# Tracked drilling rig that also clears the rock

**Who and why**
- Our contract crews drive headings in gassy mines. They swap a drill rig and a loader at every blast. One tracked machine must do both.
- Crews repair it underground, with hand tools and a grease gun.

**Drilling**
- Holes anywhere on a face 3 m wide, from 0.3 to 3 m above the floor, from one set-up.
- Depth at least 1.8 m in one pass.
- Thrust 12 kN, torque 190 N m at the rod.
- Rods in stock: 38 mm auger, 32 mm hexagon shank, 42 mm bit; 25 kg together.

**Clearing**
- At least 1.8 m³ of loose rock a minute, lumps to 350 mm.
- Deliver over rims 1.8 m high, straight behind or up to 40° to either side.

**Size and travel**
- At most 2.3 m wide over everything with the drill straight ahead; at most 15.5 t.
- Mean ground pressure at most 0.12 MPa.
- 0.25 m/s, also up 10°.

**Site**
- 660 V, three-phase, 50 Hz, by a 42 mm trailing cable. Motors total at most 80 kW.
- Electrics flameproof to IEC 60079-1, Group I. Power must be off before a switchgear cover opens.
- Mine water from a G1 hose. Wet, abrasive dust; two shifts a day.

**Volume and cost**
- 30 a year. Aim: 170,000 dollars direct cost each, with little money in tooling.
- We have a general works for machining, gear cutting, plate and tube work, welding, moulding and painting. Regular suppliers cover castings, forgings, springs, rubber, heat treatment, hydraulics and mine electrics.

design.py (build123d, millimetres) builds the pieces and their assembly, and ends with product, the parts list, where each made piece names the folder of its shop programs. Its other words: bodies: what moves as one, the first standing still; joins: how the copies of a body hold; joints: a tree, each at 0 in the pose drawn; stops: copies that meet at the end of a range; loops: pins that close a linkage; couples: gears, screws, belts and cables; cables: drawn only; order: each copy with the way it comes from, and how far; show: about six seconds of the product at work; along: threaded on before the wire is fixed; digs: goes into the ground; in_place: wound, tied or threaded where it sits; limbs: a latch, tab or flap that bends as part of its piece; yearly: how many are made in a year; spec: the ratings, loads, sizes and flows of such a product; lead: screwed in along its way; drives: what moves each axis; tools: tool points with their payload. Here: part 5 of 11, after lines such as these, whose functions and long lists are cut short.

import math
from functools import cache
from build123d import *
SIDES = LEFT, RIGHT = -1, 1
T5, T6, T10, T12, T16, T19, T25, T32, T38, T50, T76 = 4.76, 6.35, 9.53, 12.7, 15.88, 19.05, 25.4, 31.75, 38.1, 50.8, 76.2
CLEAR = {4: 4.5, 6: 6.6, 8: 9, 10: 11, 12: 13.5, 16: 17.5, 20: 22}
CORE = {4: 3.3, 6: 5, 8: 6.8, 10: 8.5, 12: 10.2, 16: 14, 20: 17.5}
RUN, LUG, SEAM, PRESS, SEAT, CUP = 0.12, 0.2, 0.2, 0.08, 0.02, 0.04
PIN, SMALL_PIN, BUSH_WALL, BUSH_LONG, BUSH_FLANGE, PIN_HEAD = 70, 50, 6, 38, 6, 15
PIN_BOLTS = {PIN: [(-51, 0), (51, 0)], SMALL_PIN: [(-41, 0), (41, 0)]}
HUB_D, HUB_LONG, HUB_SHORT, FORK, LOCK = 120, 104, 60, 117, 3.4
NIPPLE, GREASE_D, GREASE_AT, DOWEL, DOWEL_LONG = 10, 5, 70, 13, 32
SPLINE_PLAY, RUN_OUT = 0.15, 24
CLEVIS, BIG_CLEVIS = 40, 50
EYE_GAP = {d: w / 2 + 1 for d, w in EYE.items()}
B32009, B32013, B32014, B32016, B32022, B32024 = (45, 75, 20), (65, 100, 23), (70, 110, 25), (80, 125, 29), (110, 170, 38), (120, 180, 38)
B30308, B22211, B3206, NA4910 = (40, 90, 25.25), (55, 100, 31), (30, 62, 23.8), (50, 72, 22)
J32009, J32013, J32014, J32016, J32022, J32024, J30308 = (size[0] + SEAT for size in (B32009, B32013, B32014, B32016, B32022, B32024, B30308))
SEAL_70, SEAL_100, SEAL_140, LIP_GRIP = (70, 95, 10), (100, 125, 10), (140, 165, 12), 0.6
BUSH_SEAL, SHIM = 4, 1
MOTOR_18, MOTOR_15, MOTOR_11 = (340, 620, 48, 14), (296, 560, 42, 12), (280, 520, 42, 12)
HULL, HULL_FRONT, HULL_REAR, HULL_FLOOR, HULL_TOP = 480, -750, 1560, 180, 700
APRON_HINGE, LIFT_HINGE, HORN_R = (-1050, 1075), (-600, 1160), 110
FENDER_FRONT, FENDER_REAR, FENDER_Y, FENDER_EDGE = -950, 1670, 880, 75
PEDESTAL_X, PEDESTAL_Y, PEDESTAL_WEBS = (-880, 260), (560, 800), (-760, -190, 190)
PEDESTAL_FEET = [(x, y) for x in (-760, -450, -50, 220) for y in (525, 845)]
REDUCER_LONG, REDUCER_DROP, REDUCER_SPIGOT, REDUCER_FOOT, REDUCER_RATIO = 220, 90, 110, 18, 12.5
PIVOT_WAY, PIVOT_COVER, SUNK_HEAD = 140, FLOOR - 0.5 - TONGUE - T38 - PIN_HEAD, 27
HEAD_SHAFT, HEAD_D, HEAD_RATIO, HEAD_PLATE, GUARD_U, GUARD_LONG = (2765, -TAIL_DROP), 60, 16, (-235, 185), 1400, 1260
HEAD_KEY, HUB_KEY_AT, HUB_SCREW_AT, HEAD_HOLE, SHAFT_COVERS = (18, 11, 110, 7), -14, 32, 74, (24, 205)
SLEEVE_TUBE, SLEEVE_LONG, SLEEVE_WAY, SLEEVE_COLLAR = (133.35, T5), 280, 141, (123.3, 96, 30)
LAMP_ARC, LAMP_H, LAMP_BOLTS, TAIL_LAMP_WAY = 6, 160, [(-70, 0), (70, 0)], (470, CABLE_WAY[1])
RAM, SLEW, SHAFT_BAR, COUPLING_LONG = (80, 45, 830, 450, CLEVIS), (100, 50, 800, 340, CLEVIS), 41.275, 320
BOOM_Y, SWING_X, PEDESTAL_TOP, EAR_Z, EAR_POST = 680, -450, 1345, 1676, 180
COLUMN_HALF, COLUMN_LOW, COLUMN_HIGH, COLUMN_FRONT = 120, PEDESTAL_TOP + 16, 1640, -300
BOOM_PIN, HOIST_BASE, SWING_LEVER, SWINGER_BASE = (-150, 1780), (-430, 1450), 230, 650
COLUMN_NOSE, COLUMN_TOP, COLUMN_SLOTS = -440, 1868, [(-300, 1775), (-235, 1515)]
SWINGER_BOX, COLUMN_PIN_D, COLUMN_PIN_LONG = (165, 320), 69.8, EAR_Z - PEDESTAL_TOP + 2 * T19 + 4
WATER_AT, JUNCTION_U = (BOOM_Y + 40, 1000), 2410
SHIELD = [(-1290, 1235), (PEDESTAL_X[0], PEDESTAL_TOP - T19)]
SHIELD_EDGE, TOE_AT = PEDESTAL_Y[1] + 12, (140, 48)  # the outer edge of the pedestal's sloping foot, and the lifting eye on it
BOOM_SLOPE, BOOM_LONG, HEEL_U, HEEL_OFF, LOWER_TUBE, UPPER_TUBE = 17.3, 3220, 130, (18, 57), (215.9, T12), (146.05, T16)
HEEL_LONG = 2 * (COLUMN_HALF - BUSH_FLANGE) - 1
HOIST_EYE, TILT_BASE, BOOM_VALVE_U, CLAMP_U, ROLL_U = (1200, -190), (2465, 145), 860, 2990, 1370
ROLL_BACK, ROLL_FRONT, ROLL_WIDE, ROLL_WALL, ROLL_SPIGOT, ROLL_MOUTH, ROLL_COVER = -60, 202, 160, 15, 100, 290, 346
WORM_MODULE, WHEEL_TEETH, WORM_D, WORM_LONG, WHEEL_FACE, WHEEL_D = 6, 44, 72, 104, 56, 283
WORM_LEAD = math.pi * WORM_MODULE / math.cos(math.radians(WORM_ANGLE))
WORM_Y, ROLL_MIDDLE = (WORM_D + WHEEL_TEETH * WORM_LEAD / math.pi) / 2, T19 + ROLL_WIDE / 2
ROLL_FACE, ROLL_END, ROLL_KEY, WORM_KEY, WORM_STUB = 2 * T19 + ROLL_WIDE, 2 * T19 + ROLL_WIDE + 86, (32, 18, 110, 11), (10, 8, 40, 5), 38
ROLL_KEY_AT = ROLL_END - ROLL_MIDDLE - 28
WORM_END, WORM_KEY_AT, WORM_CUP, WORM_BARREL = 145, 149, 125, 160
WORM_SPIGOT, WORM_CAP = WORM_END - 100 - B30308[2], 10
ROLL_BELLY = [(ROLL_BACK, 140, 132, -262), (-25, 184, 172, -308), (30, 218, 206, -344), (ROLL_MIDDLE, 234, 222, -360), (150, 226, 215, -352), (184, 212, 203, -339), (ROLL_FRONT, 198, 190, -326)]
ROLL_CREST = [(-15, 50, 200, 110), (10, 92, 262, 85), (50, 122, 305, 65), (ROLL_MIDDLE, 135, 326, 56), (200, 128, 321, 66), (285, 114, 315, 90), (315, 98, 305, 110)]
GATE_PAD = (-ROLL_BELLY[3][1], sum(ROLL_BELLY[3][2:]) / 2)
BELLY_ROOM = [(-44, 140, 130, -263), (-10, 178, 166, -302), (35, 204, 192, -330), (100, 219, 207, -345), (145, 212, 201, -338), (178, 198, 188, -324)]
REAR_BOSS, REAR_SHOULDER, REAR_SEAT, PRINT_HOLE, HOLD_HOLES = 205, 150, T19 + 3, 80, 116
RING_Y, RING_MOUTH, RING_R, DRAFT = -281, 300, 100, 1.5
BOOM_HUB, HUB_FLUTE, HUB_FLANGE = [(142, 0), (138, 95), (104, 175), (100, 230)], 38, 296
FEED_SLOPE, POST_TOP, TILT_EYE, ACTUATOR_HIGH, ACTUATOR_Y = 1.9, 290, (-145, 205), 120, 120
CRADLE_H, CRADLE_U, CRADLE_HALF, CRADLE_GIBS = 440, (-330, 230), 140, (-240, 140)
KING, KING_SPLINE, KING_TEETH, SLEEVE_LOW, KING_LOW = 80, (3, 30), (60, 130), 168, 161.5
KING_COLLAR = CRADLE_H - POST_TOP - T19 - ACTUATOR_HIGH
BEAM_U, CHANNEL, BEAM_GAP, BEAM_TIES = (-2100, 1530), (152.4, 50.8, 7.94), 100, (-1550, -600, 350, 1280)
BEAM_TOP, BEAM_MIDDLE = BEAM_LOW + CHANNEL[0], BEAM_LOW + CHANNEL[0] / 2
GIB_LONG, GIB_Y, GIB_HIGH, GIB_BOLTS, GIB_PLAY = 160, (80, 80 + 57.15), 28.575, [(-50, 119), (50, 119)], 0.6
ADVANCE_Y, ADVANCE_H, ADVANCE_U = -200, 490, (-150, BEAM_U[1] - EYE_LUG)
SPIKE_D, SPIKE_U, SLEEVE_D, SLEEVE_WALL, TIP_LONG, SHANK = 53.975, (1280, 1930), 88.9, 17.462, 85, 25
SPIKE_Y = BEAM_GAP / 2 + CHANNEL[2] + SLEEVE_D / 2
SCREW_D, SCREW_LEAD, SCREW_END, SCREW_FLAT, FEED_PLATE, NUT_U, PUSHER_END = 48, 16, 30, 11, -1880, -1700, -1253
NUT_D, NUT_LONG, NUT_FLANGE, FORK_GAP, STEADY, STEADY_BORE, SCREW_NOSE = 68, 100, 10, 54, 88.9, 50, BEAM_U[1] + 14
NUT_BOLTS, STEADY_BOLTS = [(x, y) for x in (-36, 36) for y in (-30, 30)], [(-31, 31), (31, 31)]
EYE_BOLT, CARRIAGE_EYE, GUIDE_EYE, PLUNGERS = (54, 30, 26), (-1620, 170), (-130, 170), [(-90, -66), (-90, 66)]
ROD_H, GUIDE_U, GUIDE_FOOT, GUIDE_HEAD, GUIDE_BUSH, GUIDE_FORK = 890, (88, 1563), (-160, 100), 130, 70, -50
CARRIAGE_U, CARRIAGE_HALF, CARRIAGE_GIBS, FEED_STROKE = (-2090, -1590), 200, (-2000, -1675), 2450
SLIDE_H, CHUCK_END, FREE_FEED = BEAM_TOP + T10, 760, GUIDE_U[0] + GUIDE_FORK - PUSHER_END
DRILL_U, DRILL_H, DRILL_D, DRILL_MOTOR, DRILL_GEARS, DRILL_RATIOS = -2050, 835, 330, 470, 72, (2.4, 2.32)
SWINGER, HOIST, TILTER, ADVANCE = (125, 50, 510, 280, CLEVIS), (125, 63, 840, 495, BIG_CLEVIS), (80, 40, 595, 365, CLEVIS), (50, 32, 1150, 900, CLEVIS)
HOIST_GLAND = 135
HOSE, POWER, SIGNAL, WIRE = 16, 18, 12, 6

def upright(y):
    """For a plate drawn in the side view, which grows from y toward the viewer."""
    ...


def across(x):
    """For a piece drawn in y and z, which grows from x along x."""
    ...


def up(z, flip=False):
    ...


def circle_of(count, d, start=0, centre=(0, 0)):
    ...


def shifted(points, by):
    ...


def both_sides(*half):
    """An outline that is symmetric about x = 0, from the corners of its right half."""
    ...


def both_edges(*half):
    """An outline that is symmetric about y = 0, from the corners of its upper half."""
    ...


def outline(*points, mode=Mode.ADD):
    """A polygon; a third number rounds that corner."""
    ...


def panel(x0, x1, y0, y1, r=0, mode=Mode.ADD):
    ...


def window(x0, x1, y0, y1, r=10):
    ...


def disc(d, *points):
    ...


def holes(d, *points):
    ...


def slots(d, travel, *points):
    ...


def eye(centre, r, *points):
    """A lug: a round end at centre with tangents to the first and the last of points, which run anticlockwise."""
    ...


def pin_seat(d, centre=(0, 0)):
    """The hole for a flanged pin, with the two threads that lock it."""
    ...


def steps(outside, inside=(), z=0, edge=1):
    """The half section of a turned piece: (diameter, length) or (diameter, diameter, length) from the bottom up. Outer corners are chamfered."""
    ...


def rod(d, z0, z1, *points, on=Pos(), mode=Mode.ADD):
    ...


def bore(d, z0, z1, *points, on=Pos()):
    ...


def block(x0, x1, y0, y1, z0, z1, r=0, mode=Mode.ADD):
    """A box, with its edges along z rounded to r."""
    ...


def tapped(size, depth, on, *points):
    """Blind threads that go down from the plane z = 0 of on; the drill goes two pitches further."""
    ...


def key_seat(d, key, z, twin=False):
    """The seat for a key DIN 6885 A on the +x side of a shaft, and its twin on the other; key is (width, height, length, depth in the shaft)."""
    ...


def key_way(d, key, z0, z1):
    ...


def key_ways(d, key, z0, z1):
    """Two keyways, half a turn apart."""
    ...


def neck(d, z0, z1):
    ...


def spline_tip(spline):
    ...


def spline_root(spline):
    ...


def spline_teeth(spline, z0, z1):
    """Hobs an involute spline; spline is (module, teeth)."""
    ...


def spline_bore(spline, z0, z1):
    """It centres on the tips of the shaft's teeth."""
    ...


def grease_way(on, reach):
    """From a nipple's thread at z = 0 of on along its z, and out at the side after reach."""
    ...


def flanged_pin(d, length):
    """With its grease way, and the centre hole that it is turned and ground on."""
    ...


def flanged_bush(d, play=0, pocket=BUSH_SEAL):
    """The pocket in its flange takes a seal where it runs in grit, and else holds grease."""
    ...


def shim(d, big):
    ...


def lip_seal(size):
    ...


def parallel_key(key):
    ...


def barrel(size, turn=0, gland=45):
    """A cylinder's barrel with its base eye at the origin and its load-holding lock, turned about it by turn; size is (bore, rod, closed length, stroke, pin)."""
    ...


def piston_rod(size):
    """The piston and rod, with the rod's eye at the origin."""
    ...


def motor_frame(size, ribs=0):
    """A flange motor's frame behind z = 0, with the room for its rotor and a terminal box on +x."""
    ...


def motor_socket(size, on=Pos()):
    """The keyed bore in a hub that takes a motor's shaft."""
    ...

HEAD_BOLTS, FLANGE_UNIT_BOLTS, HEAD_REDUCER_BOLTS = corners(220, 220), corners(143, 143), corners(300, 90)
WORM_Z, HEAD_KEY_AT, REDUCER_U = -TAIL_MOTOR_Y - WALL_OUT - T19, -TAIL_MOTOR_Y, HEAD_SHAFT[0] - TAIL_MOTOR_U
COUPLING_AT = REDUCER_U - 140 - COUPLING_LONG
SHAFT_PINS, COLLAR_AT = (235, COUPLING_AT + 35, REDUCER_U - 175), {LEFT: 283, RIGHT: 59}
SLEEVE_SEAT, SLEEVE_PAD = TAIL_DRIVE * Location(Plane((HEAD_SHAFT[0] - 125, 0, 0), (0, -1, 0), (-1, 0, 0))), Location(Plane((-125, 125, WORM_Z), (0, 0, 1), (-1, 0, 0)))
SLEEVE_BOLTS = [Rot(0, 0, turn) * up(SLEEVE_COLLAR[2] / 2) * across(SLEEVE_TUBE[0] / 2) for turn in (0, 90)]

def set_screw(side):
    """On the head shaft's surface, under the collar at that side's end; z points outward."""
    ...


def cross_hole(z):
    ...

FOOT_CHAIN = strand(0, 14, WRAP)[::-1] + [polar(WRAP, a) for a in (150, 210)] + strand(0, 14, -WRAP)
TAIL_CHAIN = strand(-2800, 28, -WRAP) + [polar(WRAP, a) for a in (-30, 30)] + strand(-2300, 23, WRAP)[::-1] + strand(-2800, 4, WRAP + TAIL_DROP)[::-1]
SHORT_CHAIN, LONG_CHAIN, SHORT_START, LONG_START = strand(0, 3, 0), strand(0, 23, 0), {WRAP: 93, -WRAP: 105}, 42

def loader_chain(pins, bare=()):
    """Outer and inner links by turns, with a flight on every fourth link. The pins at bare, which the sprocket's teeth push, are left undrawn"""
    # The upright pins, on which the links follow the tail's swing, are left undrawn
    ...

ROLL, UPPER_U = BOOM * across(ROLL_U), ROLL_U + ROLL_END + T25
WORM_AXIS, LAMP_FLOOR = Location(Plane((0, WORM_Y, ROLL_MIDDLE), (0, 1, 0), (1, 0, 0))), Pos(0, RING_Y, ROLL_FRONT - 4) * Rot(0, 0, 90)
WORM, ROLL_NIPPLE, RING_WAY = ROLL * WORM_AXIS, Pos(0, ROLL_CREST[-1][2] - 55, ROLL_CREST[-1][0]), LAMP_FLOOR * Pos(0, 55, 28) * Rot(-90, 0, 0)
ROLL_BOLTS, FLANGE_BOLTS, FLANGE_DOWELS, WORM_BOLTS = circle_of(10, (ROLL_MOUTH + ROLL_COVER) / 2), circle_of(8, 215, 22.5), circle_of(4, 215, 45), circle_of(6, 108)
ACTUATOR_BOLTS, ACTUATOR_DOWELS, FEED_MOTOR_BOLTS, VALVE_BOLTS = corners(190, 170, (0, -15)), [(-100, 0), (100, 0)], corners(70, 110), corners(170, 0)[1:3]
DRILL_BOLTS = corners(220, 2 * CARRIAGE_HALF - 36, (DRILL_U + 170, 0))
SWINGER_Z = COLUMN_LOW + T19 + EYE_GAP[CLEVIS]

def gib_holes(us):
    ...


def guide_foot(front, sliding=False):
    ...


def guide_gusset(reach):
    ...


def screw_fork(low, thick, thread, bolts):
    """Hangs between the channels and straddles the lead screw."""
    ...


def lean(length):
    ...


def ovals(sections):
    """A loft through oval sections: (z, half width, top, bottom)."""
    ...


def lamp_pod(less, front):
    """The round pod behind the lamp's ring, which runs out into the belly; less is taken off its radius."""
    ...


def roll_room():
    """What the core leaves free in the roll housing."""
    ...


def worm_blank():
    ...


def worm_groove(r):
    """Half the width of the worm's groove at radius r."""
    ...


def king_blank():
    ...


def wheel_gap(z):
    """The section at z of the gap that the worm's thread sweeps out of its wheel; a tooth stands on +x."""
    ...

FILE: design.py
@cache
def make_head_reducer():
    with BuildPart() as part:
        block(-175, 175, -70, 70, 0, REDUCER_FOOT, 15)
        rod(140, 0, 70)
        block(-125, 125, -125, 200, 70, 270, 50)
        rod(146, -70, 0, on=SLEEVE_PAD)
        rod(SLEEVE_COLLAR[0], 0, SLEEVE_COLLAR[2], on=SLEEVE_PAD)
        bore(SLEEVE_COLLAR[1], 0, SLEEVE_COLLAR[2], on=SLEEVE_PAD)
        bore(90.2, 0, 270)
        bore(202, WORM_Z - 26, WORM_Z + 26)
        bore(48.2, -130, 100, (125, WORM_Z), on=across(0))
        bore(CLEAR[16], 0, REDUCER_FOOT, *HEAD_REDUCER_BOLTS)
        for at in SLEEVE_BOLTS:
            bore(6, -16, 0, on=SLEEVE_PAD * at)
    return part.part


@cache
def make_head_reducer_output():
    with BuildPart() as part:
        with BuildSketch(Plane.XZ):
            steps([(90, WORM_Z - 27), (200, 50), (90, 246 - WORM_Z), (84, 24)], [(HEAD_D, 293)], z=2)
        revolve(axis=Axis.Z)
        key_way(HEAD_D, HEAD_KEY, 0, 300)
        bore(10, -2, 40, on=set_screw(LEFT))
    return part.part


@cache
def make_head_reducer_input():
    """z as on the motor."""
    with BuildPart() as part:
        rod(48, REDUCER_U - 210, REDUCER_U + 99)
        cross_hole(SHAFT_PINS[2])
    return part.part


@cache
def make_conveyor_motor():
    with BuildPart() as part:
        add(motor_frame(MOTOR_15))
        with BuildSketch(Plane.XZ):
            steps([(MOTOR_15[0] + 24, 150)], [(MOTOR_15[0] - 26, 55), (MOTOR_15[0] - 12, 95)], z=-MOTOR_15[1] - 30, edge=8)
        revolve(axis=Axis.Z)
    return part.part


@cache
def make_fan_grille():
    with BuildPart() as part:
        rod(MOTOR_15[0] - 26, -MOTOR_15[1] - 24, -MOTOR_15[1] - 20)
        bore(26, -MOTOR_15[1] - 25, -MOTOR_15[1], *circle_of(14, 210), *circle_of(8, 120))
    return part.part


@cache
def make_slip_clutch():
    with BuildPart() as part:
        with BuildSketch(Plane.XZ):
            steps([(100, 30), (145, 150), (90, 60)], [(0, 170), (SHAFT_BAR, 70)], z=25, edge=4)
        revolve(axis=Axis.Z)
        motor_socket(MOTOR_15)
        cross_hole(SHAFT_PINS[0])
    return part.part


@cache
def make_drive_shaft():
    # z as on the motor
    with BuildPart() as part:
        rod(SHAFT_BAR, 195, COUPLING_AT + 70)
        for z in SHAFT_PINS[:2]:
            cross_hole(z)
    return part.part


@cache
def make_shaft_coupling():
    # It slides as the take-up moves the reducer; its halves are drawn as one
    with BuildPart() as part:
        with BuildSketch(Plane.XZ):
            steps([(90, 60), (110, COUPLING_LONG - 120), (90, 60)], [(SHAFT_BAR, 70), (0, COUPLING_LONG - 140), (48, 70)], z=COUPLING_AT, edge=4)
        revolve(axis=Axis.Z)
        for z in SHAFT_PINS[1:]:
            cross_hole(z)
    return part.part


@cache
def make_foot_chain():
    return loader_chain(FOOT_CHAIN)


@cache
def make_short_chain():
    return loader_chain(SHORT_CHAIN)


@cache
def make_long_chain():
    return loader_chain(LONG_CHAIN)


@cache
def make_tail_chain():
    return loader_chain(TAIL_CHAIN, TAIL_CHAIN[28:32])


# Pedestal and column


@cache
def make_pedestal_foot():
    with BuildPart() as part:
        with BuildSketch():
            panel(PEDESTAL_X[0] + 60, PEDESTAL_X[1], HULL + 15, FENDER_Y - 5, 20)
            holes(CLEAR[20], *PEDESTAL_FEET)
            window(-700, -250, PEDESTAL_Y[0] + 45, PEDESTAL_Y[1] - 45, 30)
        extrude(amount=T19)
    return part.part


@cache
def make_pedestal_side():
    # The lifting trough's shaft draws out through its front window
    with BuildPart() as part:
        with BuildSketch():
            outline((PEDESTAL_X[0] + 80, HULL_TOP + T19), (PEDESTAL_X[1] - 20, HULL_TOP + T19), (PEDESTAL_X[1] + 60, PEDESTAL_TOP - T19), *SHIELD[::-1], (SHIELD[0][0], SHIELD[0][1] - 85, 20), (PEDESTAL_X[0], 1100, 80))
            window(-660, -260, 900, 1200, 80)
            window(-90, 150, 900, 1200, 80)
            holes(160, LIFT_HINGE)
        extrude(amount=T19)
    return part.part


@cache
def make_pedestal_web():
    with BuildPart() as part:
        with BuildSketch():
            panel(PEDESTAL_Y[0] + T19, PEDESTAL_Y[1] - T19, HULL_TOP + T19, PEDESTAL_TOP - T19)
            holes(34, WATER_AT)
        extrude(amount=T19)
    return part.part


@cache
def make_pedestal_top():
    with BuildPart() as part:
        with BuildSketch():
            outline((PEDESTAL_X[0], PEDESTAL_Y[0] - 20), (SWINGER_BOX[1] + 15, PEDESTAL_Y[0] - 20, 20), (SWINGER_BOX[1] + 15, PEDESTAL_Y[1] + 12, 15), (PEDESTAL_X[0], PEDESTAL_Y[1] + 12))
            holes(PIN + LUG, (SWING_X, BOOM_Y))
            window(-70, SWINGER_BOX[0] - 5, BOOM_Y - 85, BOOM_Y + 85, 50)
        extrude(amount=T19)
    return part.part


@cache
def make_pedestal_shield():
    with BuildPart() as part:
        with BuildSketch():
            outline((-30, PEDESTAL_Y[0] - 20, 30), (math.dist(*SHIELD), PEDESTAL_Y[0] - 20), (math.dist(*SHIELD), SHIELD_EDGE), (-30, SHIELD_EDGE, 30))
        extrude(amount=T19)
    return part.part


@cache
def make_ear_post():
    with BuildPart() as part:
        with BuildSketch():
            panel(-COLUMN_HALF, COLUMN_HALF, PEDESTAL_TOP, EAR_Z)
        extrude(amount=T19)
    return part.part


@cache
def make_ear_brace():
    with BuildPart() as part:
        with BuildSketch():
            outline((EAR_POST + T19, PEDESTAL_TOP), (EAR_POST + 330, PEDESTAL_TOP), (EAR_POST + 110, EAR_Z), (EAR_POST + T19, EAR_Z))
        extrude(amount=T19)
    return part.part


@cache
def make_upper_ear():
    with BuildPart() as part:
        with BuildSketch():
            eye((0, 0), 76, (EAR_POST, -COLUMN_HALF), (EAR_POST + 120, -COLUMN_HALF), (EAR_POST + 120, COLUMN_HALF), (EAR_POST, COLUMN_HALF))
            pin_seat(PIN)
        extrude(amount=T19)
    return part.part


@cache
def make_swinger_wall():
    # Stands over the pedestal's outer side and carries the swing cylinder's lugs
    with BuildPart() as part:
        with BuildSketch():
            panel(*SWINGER_BOX, PEDESTAL_TOP, SWINGER_Z + 55)
        extrude(amount=T19)
    return part.part


@cache
def make_swinger_post():
    with BuildPart() as part:
        with BuildSketch():
            outline((PEDESTAL_Y[0] + T19, PEDESTAL_TOP), (PEDESTAL_Y[1] - T19, PEDESTAL_TOP), (PEDESTAL_Y[1] - T19, SWINGER_Z + 55), (PEDESTAL_Y[1] - 80, SWINGER_Z + 55))
        extrude(amount=T19)
    return part.part


@cache
def make_swinger_lug():
    with BuildPart() as part:
        with BuildSketch():
            eye((SWING_X + SWINGER_BASE, BOOM_Y + SWING_LEVER), 44, *((x, PEDESTAL_Y[1]) for x in SWINGER_BOX))
            holes(CLEVIS + LUG, (SWING_X + SWINGER_BASE, BOOM_Y + SWING_LEVER))
        extrude(amount=T19)
    return part.part


@cache
def make_column_pin():
    # Through both ears, and too long for the lathe: ground from bar, with a grease way from each end
    with BuildPart() as part:
        rod(COLUMN_PIN_D, -T16, COLUMN_PIN_LONG)
        grease_way(up(-T16), T16 + 45)
        grease_way(up(COLUMN_PIN_LONG, True), 48)
    return part.part


@cache
def make_column_pin_head():
    with BuildPart() as part:
        with BuildSketch():
            disc(PIN + 56)
            holes(COLUMN_PIN_D + SEAM)
            holes(CLEAR[12], *PIN_BOLTS[PIN])
        extrude(amount=T16)
    return part.part


@cache
def make_column_side():
    with BuildPart() as part:
        with BuildSketch():
            outline((COLUMN_FRONT - 80, COLUMN_LOW + T19), (20, COLUMN_LOW + T19), (20, COLUMN_HIGH - 20), (-20, COLUMN_HIGH + T19), (-20, COLUMN_TOP, 110), (COLUMN_NOSE + 40, COLUMN_TOP - 25, 60),
                    (COLUMN_NOSE, 1600, 80), (COLUMN_FRONT - 80, 1500, 40))
            pin_seat(PIN, BOOM_PIN)
            slots(34, 70, *COLUMN_SLOTS)
        extrude(amount=T19)
    return part.part


@cache
def make_column_foot():
    """With the lever for the swing cylinder."""
    with BuildPart() as part:
        with BuildSketch():
            outline((COLUMN_FRONT - 80, -COLUMN_HALF - T19), (20, -COLUMN_HALF - T19), (95, -40, 60), (95, 60, 60), (46, SWING_LEVER + 46, 44), (-46, SWING_LEVER + 46, 44), (-110, COLUMN_HALF + T19), (COLUMN_FRONT - 80, COLUMN_HALF + T19))
            holes(HUB_D + SEAM)
            holes(CLEVIS + LUG, (0, SWING_LEVER))
        extrude(amount=T19)
    return part.part


@cache
def make_column_head():
    with BuildPart() as part:
        with BuildSketch():
            eye((0, 0), 88, (-20, COLUMN_HALF), (-225, COLUMN_HALF), (-225, -COLUMN_HALF), (-20, -COLUMN_HALF))
            holes(HUB_D + SEAM)
        extrude(amount=T19)
    return part.part


@cache
def make_column_front():
    with BuildPart() as part:
        with BuildSketch():
            panel(-COLUMN_HALF, COLUMN_HALF, COLUMN_LOW + T19, COLUMN_HIGH)
        extrude(amount=T19)
    return part.part


@cache
def make_column_lever():
    with BuildPart() as part:
        with BuildSketch():
            eye((0, SWING_LEVER), 44, (-110, COLUMN_HALF + T19), (20, COLUMN_HALF + T19))
            holes(CLEVIS + LUG, (0, SWING_LEVER))
        extrude(amount=T19)
    return part.part


@cache
def make_hoist_foot():
    with BuildPart() as part:
        with BuildSketch():
            eye(HOIST_BASE, 54, (COLUMN_FRONT - T19, COLUMN_LOW + T19), (COLUMN_FRONT - T19, 1540))
            holes(BIG_CLEVIS + LUG, HOIST_BASE)
        extrude(amount=T19)
    return part.part


@cache
def make_boom_pin():
    return flanged_pin(PIN, 2 * (COLUMN_HALF + T19) + 2)


@cache
def make_swinger_barrel():
    return barrel(SWINGER, -90)


@cache
def make_swinger_rod():
    return piston_rod(SWINGER)


# Lower boom and roll gear


@cache
def make_heel_hub():
    with BuildPart() as part:
        with BuildSketch(Plane.XZ):
            steps([(HUB_D, HEEL_LONG)], [(PIN + 2 * BUSH_WALL, BUSH_LONG + 2), (76.2, HEEL_LONG - 2 * BUSH_LONG - 4), (PIN + 2 * BUSH_WALL, BUSH_LONG + 2)], z=-HEEL_LONG / 2)
        revolve(axis=Axis.Z)
    return part.part


@cache
def make_heel_plate():
    with BuildPart() as part:
        with BuildSketch():
            eye((0, 0), 84, *shifted([(HEEL_U, -86), (HEEL_U, 86)], HEEL_OFF))
            holes(HUB_D + SEAM)
        extrude(amount=T19)
    return part.part


@cache
def make_heel_disc():
    with BuildPart() as part:
        with BuildSketch():
            disc(LOWER_TUBE[0] + 18)
        extrude(amount=T19)
    return part.part


@cache
def make_lower_boom():
    with BuildPart() as part:
        with BuildSketch():
            disc(LOWER_TUBE[0])
            holes(LOWER_TUBE[0] - 2 * LOWER_TUBE[1])
        extrude(amount=ROLL_U + ROLL_BACK - HEEL_U - T19)
    return part.part


@cache
def make_hoist_lug():
    with BuildPart() as part:
        with BuildSketch():
            under = -math.sqrt((LOWER_TUBE[0] / 2) ** 2 - EYE_GAP[BIG_CLEVIS] ** 2)
            eye(HOIST_EYE, 56, (ROLL_U + ROLL_BACK, -248), (ROLL_U + ROLL_BACK, under), (HOIST_EYE[0] - 30, under))
            holes(BIG_CLEVIS + LUG, HOIST_EYE)
        extrude(amount=T19)
    return part.part


@cache
def make_valve_pad():
    with BuildPart() as part:
        with BuildSketch():
            panel(-110, 110, -45, 45, 10)
            holes(12, *VALVE_BOLTS)
        extrude(amount=T19)
    return part.part


@cache
def roll_skin():
    with BuildPart() as part:
        for sections in (ROLL_BELLY, ROLL_CREST):
            ovals(sections[:4])
            ovals(sections[3:])
        lamp_pod(0, RING_MOUTH)
        with BuildSketch(Plane(WORM_AXIS * Rot(90, 0, 0))):
            steps([(WORM_CUP + 10, WORM_BARREL, 10), (WORM_BARREL, 2 * WORM_END - 32), (WORM_BARREL, WORM_CUP + 10, 10)], z=6 - WORM_END)
        revolve(axis=Axis(WORM_AXIS))
        # The pad that the runner is cut from
        with BuildSketch(Plane.XY.offset(ROLL_MIDDLE)):
            panel(GATE_PAD[0] - 1, GATE_PAD[0] + 8, GATE_PAD[1] - 24, GATE_PAD[1] + 24)
        extrude(amount=12, both=True, taper=DRAFT)
        with Locations(up(ROLL_FRONT)):
            Cone(ROLL_COVER / 2 + 3, ROLL_COVER / 2 + 3 + lean(150), 150, align=(Align.CENTER, Align.CENTER, Align.MIN), mode=Mode.SUBTRACT)
        with Locations(LAMP_FLOOR):
            Cone(RING_R - 12, RING_R - 12 + lean(150), 150, align=(Align.CENTER, Align.CENTER, Align.MIN), mode=Mode.SUBTRACT)
    return part.part


@cache
def make_roll_housing():
    skin, room = roll_skin(), roll_room()
    with BuildPart() as part:
        add(skin)
        add(room, mode=Mode.SUBTRACT)
        bore(PRINT_HOLE, ROLL_BACK, 0)
        bore(ROLL_COVER + 2, ROLL_FACE, ROLL_FRONT)
        bore(ROLL_MOUTH, ROLL_MIDDLE, ROLL_FACE)
        bore(B32022[1] - CUP, REAR_SEAT, ROLL_MIDDLE)
        bore(CORE[8], ROLL_BACK, 0, *circle_of(6, HOLD_HOLES))
        bore(12, BELLY_ROOM[-1][0], ROLL_FACE, *ROLL_BOLTS)
        bore(8, -25, 0, *LAMP_BOLTS, on=LAMP_FLOOR)
        bore(NIPPLE, -30, 0, on=ROLL_NIPPLE)
        bore(2 * SIGNAL, 0, RING_R, on=RING_WAY)
    return part.part


@cache
def make_worm_cup():
    # Its inner end is tapered to clear the wheel
    with BuildPart() as part:
        with BuildSketch(Plane.XZ):
            steps([(105, WORM_CUP, 10), (WORM_CUP, 36)], [(B30308[1] - CUP, 46)], z=WORM_END - 46)
        revolve(axis=Axis.Z)
        tapped(8, 18, up(WORM_END), *WORM_BOLTS)
    return part.part


@cache
def make_front_roll_cup():
    with BuildPart() as part:
        with BuildSketch(Plane.XZ):
            steps([(215, 58 + T16)], [(SEAL_140[1], 18), (B32024[1] - CUP, B32024[2] + 2 + T16)], z=-58)
        revolve(axis=Axis.Z)
    return part.part

@cache
def make_cover_spigot():
    # Centres the cover, and hands the front bearing's load to the housing
    with BuildPart() as part:
        with BuildSketch():
            disc(ROLL_MOUTH - 2 * LUG)
            holes(215 + SEAM)
        extrude(amount=T16)
    return part.part


@cache
def make_roll_cover():
    with BuildPart() as part:
        with BuildSketch():
            disc(ROLL_COVER)
            holes(215 + SEAM)
            holes(CLEAR[12], *ROLL_BOLTS)
        extrude(amount=T19)
    return part.part


@cache
def make_roll_shaft():
    """z runs back from its flange."""
    with BuildPart() as part:
        with BuildSketch(Plane.XZ):
            steps([(ROLL_SPIGOT, 5), (260, 22), (SEAL_140[0], 24), (J32024, 176), (J32022, B32022[2] + 2)], z=-5)
        revolve(axis=Axis.Z)
        key_seat(B32024[0], ROLL_KEY, ROLL_KEY_AT, twin=True)
        tapped(20, 40, up(224 + B32022[2]))
        bore(16, 0, 22, *FLANGE_BOLTS)
        bore(DOWEL, 0, 22, *FLANGE_DOWELS)
    return part.part


@cache
def make_roll_key():
    return parallel_key(ROLL_KEY)


@cache
def make_roll_seal():
    return lip_seal(SEAL_140)


@cache
def make_roll_washer():
    with BuildPart() as part:
        with BuildSketch():
            disc(116)
            holes(CLEAR[20])
        extrude(amount=T12)
    return part.part


@cache
def make_worm_wheel():
    # A throated bronze rim on a steel hub, drawn as one; bought, as the shop's hob cuts no throat. Its long hub spaces the bearings
    front = ROLL_FACE + 2 - ROLL_MIDDLE
    gap = Solid.make_loft([wheel_gap((WHEEL_FACE + 1) * k / 6) for k in range(-3, 4)])
    with BuildPart() as part:
        with BuildSketch(Plane.XZ):
            steps([(146, 3), (170, front - 3 - WHEEL_FACE / 2), (WHEEL_D, WHEEL_FACE), (170, 8), (138, 3 - SHIM)], [(J32024 + 0.03, front + WHEEL_FACE / 2 + 11 - SHIM)], z=-front, edge=0)
            holes(WORM_D - 2 * WORM_MODULE, (WORM_Y, 0))
        revolve(axis=Axis.Z)
        add([Rot(0, 0, 360 * k / WHEEL_TEETH) * gap for k in range(WHEEL_TEETH)], mode=Mode.SUBTRACT)
        key_ways(B32024[0], ROLL_KEY, -ROLL_WIDE, WHEEL_FACE)
    return part.part


@cache
def make_roll_shim():
    return shim(B32022[0], 138)


@cache
def make_worm():
    # One start, right-handed and self-locking
    with BuildPart() as part:
        add(worm_blank())
        root, tip = WORM_D / 2 - 1.25 * WORM_MODULE, WORM_D / 2 + WORM_MODULE + 1
        section = Face(Wire.make_polygon([(root, 0, -worm_groove(root)), (tip, 0, -worm_groove(tip)), (tip, 0, worm_groove(tip)), (root, 0, worm_groove(root))]))
        turn = Solid.sweep(section, Wire([Edge.make_helix(WORM_LEAD, WORM_LEAD, WORM_D / 2)]), is_frenet=True)
        for k in range(-4, 4):
            add(up(k * WORM_LEAD) * Rot(0, 0, 180) * turn, mode=Mode.SUBTRACT)
        key_seat(WORM_STUB, WORM_KEY, WORM_KEY_AT, twin=True)
    return part.part


@cache
def make_worm_key():
    return parallel_key(WORM_KEY)


@cache
def make_worm_cap():
    with BuildPart() as part:
        with BuildSketch(Plane.XZ):
            steps([(125, WORM_CAP), (B30308[1] - RUN, WORM_SPIGOT - SHIM)], [(0, WORM_CAP), (72, WORM_SPIGOT - SHIM)], z=-WORM_CAP)
        revolve(axis=Axis.Z)
        bore(CLEAR[8], -WORM_CAP, 0, *WORM_BOLTS)
    return part.part


@cache
def make_motor_neck():
    with BuildPart() as part:
        with BuildSketch(Plane.XZ):
            steps([(125, 100), (B30308[1] - RUN, WORM_SPIGOT)], [(72, 100 + WORM_SPIGOT)], z=-100)
        revolve(axis=Axis.Z)
        bore(CLEAR[8], -100, 0, *WORM_BOLTS)
    return part.part


@cache
def make_worm_coupling():
    with BuildPart() as part:
        with BuildSketch(Plane.XZ):
            steps([(63, 95)], [(WORM_STUB - 0.04, 95)], z=126)
        revolve(axis=Axis.Z)
        key_ways(WORM_STUB, WORM_KEY, 120, 230)
    return part.part


@cache
def make_roll_motor():
    with BuildPart() as part:
        with BuildSketch(Plane.XZ):
            steps([(71.9, 5), (125, 14), (120, 170), (104, 40)], z=240, edge=5)
        revolve(axis=Axis.Z)
        bore(26, 259, 470, *WORM_BOLTS)
        bore(CLEAR[8], 240, 260, *WORM_BOLTS)
        bore(WORM_STUB + 0.2, 240, 340)
        bore(62, 340, 400)
    return part.part


@cache
def make_roll_motor_shaft():
    with BuildPart() as part:
        rod(WORM_STUB, 172, 341)
        rod(60, 341, 399)
        rod(50, 221, 236)
        block(0, WORM_STUB / 2 + 3, -WORM_KEY[0] / 2, WORM_KEY[0] / 2, 175, 218)
    return part.part


@cache
def make_hoist_barrel():
    return barrel(HOIST, gland=HOIST_GLAND)


@cache
def make_hoist_rod():
    return piston_rod(HOIST)


# Upper boom, post and cradle


@cache
def make_boom_flange():
    with BuildPart() as part:
        with BuildSketch():
            disc(HUB_FLANGE)
            holes(ROLL_SPIGOT + LUG)
            holes(CLEAR[16], *FLANGE_BOLTS)
            holes(DOWEL, *FLANGE_DOWELS)
        extrude(amount=T25)
    return part.part


@cache
def make_upper_boom():
    with BuildPart() as part:
        with BuildSketch():
            disc(UPPER_TUBE[0])
            holes(UPPER_TUBE[0] - 2 * UPPER_TUBE[1])
        extrude(amount=BOOM_LONG - 140 - UPPER_U)
    return part.part


@cache
def make_boom_hub():
    foot, shoulder, waist, nose = BOOM_HUB
    with BuildPart() as part:
        with BuildSketch(Plane.XZ):
            outline((0, 0), foot, (*shoulder, 80), (*waist, 80), (*nose, 8), (0, nose[1]))
        revolve(axis=Axis.Z)
        with BuildSketch():
            with PolarLocations(math.hypot(*FLANGE_BOLTS[0]) + HUB_FLUTE, len(FLANGE_BOLTS), 180 / len(FLANGE_BOLTS)):
                SlotCenterToCenter(2 * HUB_FLUTE, HUB_FLUTE)
        extrude(amount=nose[1], taper=-1.1, mode=Mode.SUBTRACT)
        bore(UPPER_TUBE[0] + SEAM, 0, nose[1])
    return part.part


@cache
def make_head_disc():
    with BuildPart() as part:
        with BuildSketch():
            disc(UPPER_TUBE[0] + 16)
            holes(30)
        extrude(amount=T19)
    return part.part


@cache
def make_head_plate():
    with BuildPart() as part:
        with BuildSketch():
            eye((0, 0), 80, (T19 - 140, 60), (T19 - 140, -60))
            holes(HUB_D + SEAM)
        extrude(amount=T19)
    return part.part


@cache
def make_tilt_foot():
    with BuildPart() as part:
        with BuildSketch():
            over = math.sqrt((UPPER_TUBE[0] / 2) ** 2 - EYE_GAP[CLEVIS] ** 2)
            eye(TILT_BASE, 42, (TILT_BASE[0] - 130, over), (TILT_BASE[0] + 45, over))
            holes(CLEVIS + LUG, TILT_BASE)
        extrude(amount=T19)
    return part.part


@cache
def make_post_ear():
    with BuildPart() as part:
        with BuildSketch():
            eye((0, 0), 74, (66, 130), (66, POST_TOP), (-66, POST_TOP), (-66, 130))
            pin_seat(PIN)
        extrude(amount=T19)
    return part.part


@cache
def make_post_sleeve():
    # The room between its bushes is packed with grease
    with BuildPart() as part:
        with BuildSketch(Plane.XZ):
            steps([(FORK, POST_TOP + T19 - BUSH_FLANGE - SLEEVE_LOW)], [(KING + 2 * BUSH_WALL, POST_TOP + T19 - BUSH_FLANGE - SLEEVE_LOW)], z=SLEEVE_LOW)
        revolve(axis=Axis.Z)
    return part.part


@cache
def make_king_bush():
    return flanged_bush(KING, pocket=0)


@cache
def make_post_flange():
    with BuildPart() as part:
        with BuildSketch():
            outline(*both_edges((120, 125, 20), (-120, 125, 20), (-180, 50, 15)))
            holes(FORK + SEAM)
            holes(CLEAR[16], *ACTUATOR_BOLTS)
            holes(DOWEL, *ACTUATOR_DOWELS)
        extrude(amount=T19)
    return part.part


@cache
def make_tilt_lug():
    with BuildPart() as part:
        with BuildSketch():
            near = -math.sqrt((FORK / 2) ** 2 - EYE_GAP[CLEVIS] ** 2)
            eye(TILT_EYE, 42, (near, SLEEVE_LOW + 4), (near, POST_TOP), (-172, POST_TOP))
            holes(CLEVIS + LUG, TILT_EYE)
        extrude(amount=T19)
    return part.part


@cache
def make_tilter_barrel():
    return barrel(TILTER)


@cache
def make_tilter_rod():
    return piston_rod(TILTER)


@cache
def make_swing_actuator():
    axis = (ACTUATOR_Y, ACTUATOR_HIGH / 2)
    with BuildPart() as part:
        block(-120, 120, -125, ACTUATOR_Y + 62, 0, ACTUATOR_HIGH - 1, 20)
        for end in (-420, 515):
            sense = math.copysign(1, end)
            rod(114, 0, end, axis, on=across(0))
            rod(124, end - 45 * sense, end, axis, on=across(0))
            block(sense * 130 - 12, sense * 130 + 12, ACTUATOR_Y - 70, ACTUATOR_Y + 70, 1, ACTUATOR_HIGH - 1.5)
        bore(100, -380, 475, axis, on=across(0))
        bore(120.2, 0, ACTUATOR_HIGH)
        bore(200, 24, ACTUATOR_HIGH - 24)
        bore(16, 0, 20, *ACTUATOR_BOLTS)
        bore(DOWEL, 0, 15, *ACTUATOR_DOWELS)
    return part.part


@cache
def make_actuator_pinion():
    with BuildPart() as part:
        with BuildSketch(Plane.XZ):
            steps([(120, 25), (192, ACTUATOR_HIGH - 50), (120, 25)], [(spline_tip(KING_SPLINE) + 0.1, ACTUATOR_HIGH)])
        revolve(axis=Axis.Z)
        spline_bore(KING_SPLINE, 0, KING_COLLAR + ACTUATOR_HIGH - KING_TEETH[0])
    return part.part


@cache
def make_king_pin():
    # z runs down from the cradle's underside; the actuator's pinion sits on its spline
    with BuildPart() as part:
        add(king_blank())
        neck(spline_root(KING_SPLINE) - 0.5, KING_TEETH[0] - RUN_OUT, KING_TEETH[0])
        spline_teeth(KING_SPLINE, *KING_TEETH)
        tapped(20, 36, up(CRADLE_H - KING_LOW))
    return part.part


@cache
def make_cradle():
    with BuildPart() as part:
        with BuildSketch():
            panel(*CRADLE_U, -CRADLE_HALF, CRADLE_HALF, 20)
            holes(90 + SEAM)
            holes(CLEAR[12], *gib_holes(CRADLE_GIBS))
        extrude(amount=T32)
        with Locations(*gib_holes(CRADLE_GIBS)):
            Cone(SUNK_HEAD / 2, 0, SUNK_HEAD / 2, align=(Align.CENTER, Align.CENTER, Align.MIN), mode=Mode.SUBTRACT)
    return part.part


@cache
def make_cradle_lug():
    with BuildPart() as part:
        with BuildSketch():
            eye((ADVANCE_U[0], ADVANCE_Y), 42, (ADVANCE_U[0] + 45, -CRADLE_HALF - T12), (ADVANCE_U[0] - 70, -CRADLE_HALF - T12))
            holes(CLEVIS + LUG, (ADVANCE_U[0], ADVANCE_Y))
        extrude(amount=T19)
    return part.part


@cache
def make_gib():
    """Grips the edge of a channel's flange; z = 0 is its bolting face."""
    with BuildPart() as part:
        block(-GIB_LONG / 2, GIB_LONG / 2, *GIB_Y, 0, GIB_HIGH)
        block(-GIB_LONG, GIB_LONG, 0, BEAM_GAP / 2 + CHANNEL[1] + GIB_PLAY, T10 - 0.05, T10 - 0.05 + CHANNEL[2] + GIB_PLAY, mode=Mode.SUBTRACT)
        bore(12, 0, GIB_HIGH, *GIB_BOLTS)
    return part.part


@cache
def make_advance_barrel():
    return barrel(ADVANCE)


@cache
def make_advance_rod():
    return piston_rod(ADVANCE)


# Feed beam


@cache
def make_beam_channel():
    with BuildPart() as part:
        with BuildSketch():
            panel(-CHANNEL[0] / 2, CHANNEL[0] / 2, 0, CHANNEL[1])
            panel(CHANNEL[2] - CHANNEL[0] / 2, CHANNEL[0] / 2 - CHANNEL[2], CHANNEL[2], CHANNEL[0], mode=Mode.SUBTRACT)
        extrude(amount=BEAM_U[1] - BEAM_U[0])
    return part.part


@cache
def make_beam_tie():
    with BuildPart() as part:
        with BuildSketch():
            panel(-250, 250, -BEAM_GAP / 2, BEAM_GAP / 2)
        extrude(amount=T10)
    return part.part


@cache
def make_beam_nose():
    with BuildPart() as part:
        with BuildSketch():
            outline((SPIKE_Y + 50, -CHANNEL[0] / 2 - 15, 15), (SPIKE_Y + 50, CHANNEL[0] / 2, 15), (-SPIKE_Y - 50, CHANNEL[0] / 2), (ADVANCE_Y - 58, 0), (ADVANCE_Y - 58, -125, 10), (-60, -125, 30))
            holes(SPIKE_D + SEAM, (-SPIKE_Y, 0), (SPIKE_Y, 0))
            holes(85 + SEAM)
        extrude(amount=T19)
    return part.part


@cache
def make_feed_plate():
    # The feed motor is flanged to it
    with BuildPart() as part:
        with BuildSketch():
            outline(*both_sides((SCREW_END / 2 + 3, -SCREW_END / 2 - 3, 10), (SCREW_END / 2 + 3, CHANNEL[0] / 2 - 2), (BEAM_GAP / 2, CHANNEL[0] / 2 - 2), (BEAM_GAP / 2, 2 - CHANNEL[0] / 2)))
            holes(10, *FEED_MOTOR_BOLTS)
        extrude(amount=T19)
    return part.part


@cache
def make_screw_cup():
    with BuildPart() as part:
        with BuildSketch(Plane.XZ):
            steps([(85, 42)], [(0, 10), (50, 6), (B3206[1] - CUP, 26)])
        revolve(axis=Axis.Z)
    return part.part


@cache
def make_spike_sleeve():
    with BuildPart() as part:
        with BuildSketch():
            disc(SLEEVE_D)
            holes(SLEEVE_D - 2 * SLEEVE_WALL)
        extrude(amount=BEAM_U[1] - SPIKE_U[0])
    return part.part


@cache
def make_spike():
    # A drift through its cross hole knocks a worn tip out
    with BuildPart() as part:
        rod(SPIKE_D, 0, SPIKE_U[1] - SPIKE_U[0])
        floor = SPIKE_U[1] - SPIKE_U[0] - 52
        with BuildSketch(Plane.XZ):
            outline((0, floor - 0.3 * SHANK), (SHANK / 2, floor), (SHANK / 2, floor + 52), (0, floor + 52))
        revolve(axis=Axis.Z, mode=Mode.SUBTRACT)
        bore(16, -SPIKE_D, SPIKE_D, (0, floor + 3), on=upright(0))
    return part.part


@cache
def make_spike_tip():
    with BuildPart() as part:
        with BuildSketch(Plane.XZ):
            steps([(SHANK + PRESS / 2, 45), (SPIKE_D - 1, 15), (SPIKE_D - 1, 8, TIP_LONG - 15)], z=-45)
        revolve(axis=Axis.Z)
    return part.part


@cache
def make_nose_strip():
    with BuildPart() as part:
        with BuildSketch():
            outline((GUIDE_FOOT[0], BEAM_GAP / 2), (175, BEAM_GAP / 2), (175, 60), (GUIDE_FOOT[1] - 30, CRADLE_HALF), (GUIDE_FOOT[0], CRADLE_HALF, 15))
            holes(CLEAR[12], *shifted(GIB_BOLTS, (GUIDE_FORK, 0)))
        extrude(amount=T10)
    return part.part


@cache
def make_weld_nut():
    with BuildPart() as part:
        with BuildSketch():
            RegularPolygon(9.5, 6, major_radius=False)
            holes(12)
        extrude(amount=10)
    return part.part


@cache
def make_front_guide_foot():
    return guide_foot(175)


@cache
def make_middle_guide_foot():
    return guide_foot(GUIDE_FOOT[1], sliding=True)


@cache
def make_guide_stand():
    with BuildPart() as part:
        with BuildSketch():
            outline(*both_sides((100, T12), (100, T12 + 15), (52, ROD_H - SLIDE_H - 30)))
            holes(GUIDE_HEAD + SEAM, (0, ROD_H - SLIDE_H))
        extrude(amount=T16)
    return part.part


@cache
def make_rear_gusset():
    return guide_gusset(-GUIDE_FOOT[0] - 10)


@cache
def make_front_gusset():
    return guide_gusset(GUIDE_FOOT[1] - 5)


@cache
def make_guide_head():
    with BuildPart() as part:
        with BuildSketch(Plane.XZ):
            steps([(GUIDE_HEAD, GUIDE_HEAD - 30), (GUIDE_HEAD - 16, 30)], [(GUIDE_BUSH + 0.1, GUIDE_HEAD)], z=-GUIDE_HEAD / 2, edge=4)
        revolve(axis=Axis.Z)
        bore(16, 30, GUIDE_HEAD, on=Rot(-90, 0, 0))
    return part.part


@cache
def make_guide_bush():
    """For a 38 auger rod and its 42 bit."""
    with BuildPart() as part:
        with BuildSketch(Plane.XZ):
            steps([(92, 10), (GUIDE_BUSH, GUIDE_HEAD - 10)], [(44, GUIDE_HEAD)], z=-10)
        revolve(axis=Axis.Z)
    return part.part


@cache
def make_guide_fork():
    return screw_fork(-63, T19, 12, STEADY_BOLTS)


@cache
def make_eye_bolt():
    outside, inside, high = EYE_BOLT
    with BuildPart() as part:
        with Locations(up(high) * upright(0)):
            Torus((outside + inside) / 4, (outside - inside) / 4)
        rod(30, 0, 8)
        rod(12, -20.5, 0)
    return part.part


@cache
def make_friction_plunger():
    # Its pad lies on z = 0 and presses on the beam's flange
    with BuildPart() as part:
        with BuildSketch(Plane.XZ):
            steps([(12, 4), (16, 32)])
        revolve(axis=Axis.Z)
        with BuildSketch(Plane.XY.offset(36)):
            RegularPolygon(4, 6, major_radius=False)
        extrude(amount=-6, mode=Mode.SUBTRACT)
    return part.part


@cache
def make_carriage_fork():
    return screw_fork(-STEADY / 2, T25, 8, NUT_BOLTS)


@cache
def make_carriage():
    with BuildPart() as part:
        with BuildSketch():
            panel(*CARRIAGE_U, -CARRIAGE_HALF, CARRIAGE_HALF, 30)
            holes(CLEAR[12], *gib_holes(CARRIAGE_GIBS))
            holes(12, CARRIAGE_EYE)
            holes(16, *DRILL_BOLTS)
        extrude(amount=T19)
    return part.part


@cache
def make_pusher():
    # Pushes the middle guide ahead of the drill
    with BuildPart() as part:
        with BuildSketch():
            outline((NUT_U + T25 / 2, BEAM_MIDDLE + 44), (PUSHER_END, BEAM_MIDDLE + 44), (PUSHER_END, BEAM_TOP - 4), (CARRIAGE_U[1], SLIDE_H), (NUT_U + T25 / 2, SLIDE_H))
        extrude(amount=T19)
    return part.part


@cache
def make_lead_screw():
    with BuildPart() as part:
        with BuildSketch(Plane.XZ):
            steps([(SCREW_END, 96), (SCREW_D, SCREW_NOSE - B3206[2] - FEED_PLATE - 55), (40, 4), (B3206[0], B3206[2])], z=FEED_PLATE - 45)
        revolve(axis=Axis.Z)
        block(SCREW_FLAT, 20, -20, 20, FEED_PLATE - 46, FEED_PLATE, mode=Mode.SUBTRACT)
    return part.part


@cache
def make_feed_nut():
    # Its flange lies on z = 0 and pushes the carriage's fork
    with BuildPart() as part:
        rod(NUT_D, -NUT_LONG, 0)
        block(-STEADY / 2, STEADY / 2, -STEADY / 2, STEADY / 2, -NUT_FLANGE, 0, 6)
        bore(SCREW_D + 0.2, -NUT_LONG, 0)
        bore(CLEAR[8], -NUT_FLANGE, 0, *NUT_BOLTS)
    return part.part


@cache
def make_screw_steady():
    # The crests of the lead screw run in it
    with BuildPart() as part:
        with BuildSketch():
            Rectangle(STEADY, STEADY)
            holes(STEADY_BORE)
            holes(CLEAR[12], *STEADY_BOLTS)
        extrude(amount=T19)
    return part.part


@cache
def make_feed_motor():
    with BuildPart() as part:
        block(-48, 48, -70, 70, -15, 0, 10)
        rod(88, -190, 0)
        bore(50.2, -60, 0)
        bore(66, -110, -60)
        bore(CLEAR[10], -15, 0, *FEED_MOTOR_BOLTS)
    return part.part


@cache
def make_feed_motor_hub():
    with BuildPart() as part:
        with BuildSketch(Plane.XZ):
            steps([(64, 49), (50, 59.5)], [(0, 64), (SCREW_END, 44.5)], z=-109.5)
        revolve(axis=Axis.Z)
        block(SCREW_FLAT, 17, -12, 12, -46, -2)
    return part.part


@cache
def make_drill_gear_case():
    with BuildPart() as part:
        lift = ROD_H - DRILL_H
        with BuildSketch(Plane.XZ):
            outline((0, 0), (DRILL_D / 2 + 8, 0, 10), (DRILL_D / 2 + 8, 50, 6), (DRILL_D / 2 - 6, 58), (DRILL_D / 2 - 6, 240), (DRILL_D / 2 + 2, 248, 6), (DRILL_D / 2 + 2, 330, 30), (125, 370), (120, 440, 30), (0, 440))
        revolve(axis=Axis.Z)
        rod(190, 400, 530, (0, lift))
        rod(60, -130, 0, (490, 0), on=Location(Plane((0, 0, 0), (0, 0, 1), (1, 0, 0))))
        for z in (60, 280):
            block(-CARRIAGE_HALF, CARRIAGE_HALF, SLIDE_H + T19 - DRILL_H, SLIDE_H + T19 - DRILL_H + 24, z - 25, z + 25)
            block(-90, 90, SLIDE_H + T19 - DRILL_H, -100, z - 25, z + 25)
        block(-200, 200, -200, SLIDE_H + T19 - DRILL_H, -1, 500, mode=Mode.SUBTRACT)
        bore(292, 20, 230)
        bore(30.2, 8, 242, (0, -DRILL_GEARS))
        bore(36.2, 0, 20)
        bore(70.2, 230, 530, (0, lift))
        bore(100, 400, 440, (0, lift))
        bore(CLEAR[16], SLIDE_H + T19 - DRILL_H, SLIDE_H + T19 - DRILL_H + 24, *((y, DRILL_U - u) for u, y in DRILL_BOLTS), on=Rot(-90, 0, 0))
    return part.part


@cache
def make_drill_motor():
    with BuildPart() as part:
        with BuildSketch(Plane.XZ):
            outline((0, -DRILL_MOTOR), (DRILL_D / 2 - 10, -DRILL_MOTOR, 50), (DRILL_D / 2 - 10, 130 - DRILL_MOTOR), (DRILL_D / 2 - 28, 135 - DRILL_MOTOR), (DRILL_D / 2 - 28, -35), (DRILL_D / 2 - 8, -30), (DRILL_D / 2 - 8, 0), (0, 0))
        revolve(axis=Axis.Z)
        with PolarLocations(DRILL_D / 2 - 22, 20), Locations((0, 0, 50 - DRILL_MOTOR / 2)):
            Box(22, 7, DRILL_MOTOR - 150)
        block(100, 195, -110, 10, -300, -130, 15)
        bore(152, -350, -70)
        bore(36.2, -420, 0)
    return part.part


@cache
def make_drill_rotor():
    # With its pinion; the teeth are left undrawn
    with BuildPart() as part:
        with BuildSketch(Plane.XZ):
            steps([(36, 70), (150, 279), (36, 110.5), (42, 50)], z=-419.5)
        revolve(axis=Axis.Z)
    return part.part


@cache
def make_drill_layshaft():
    with BuildPart() as part:
        with BuildSketch(Plane.XZ):
            steps([(30, 31.5), (101, 50), (30, 50), (76, 60), (30, 41.5)], z=8.5)
        revolve(axis=Axis.Z)
    return part.part
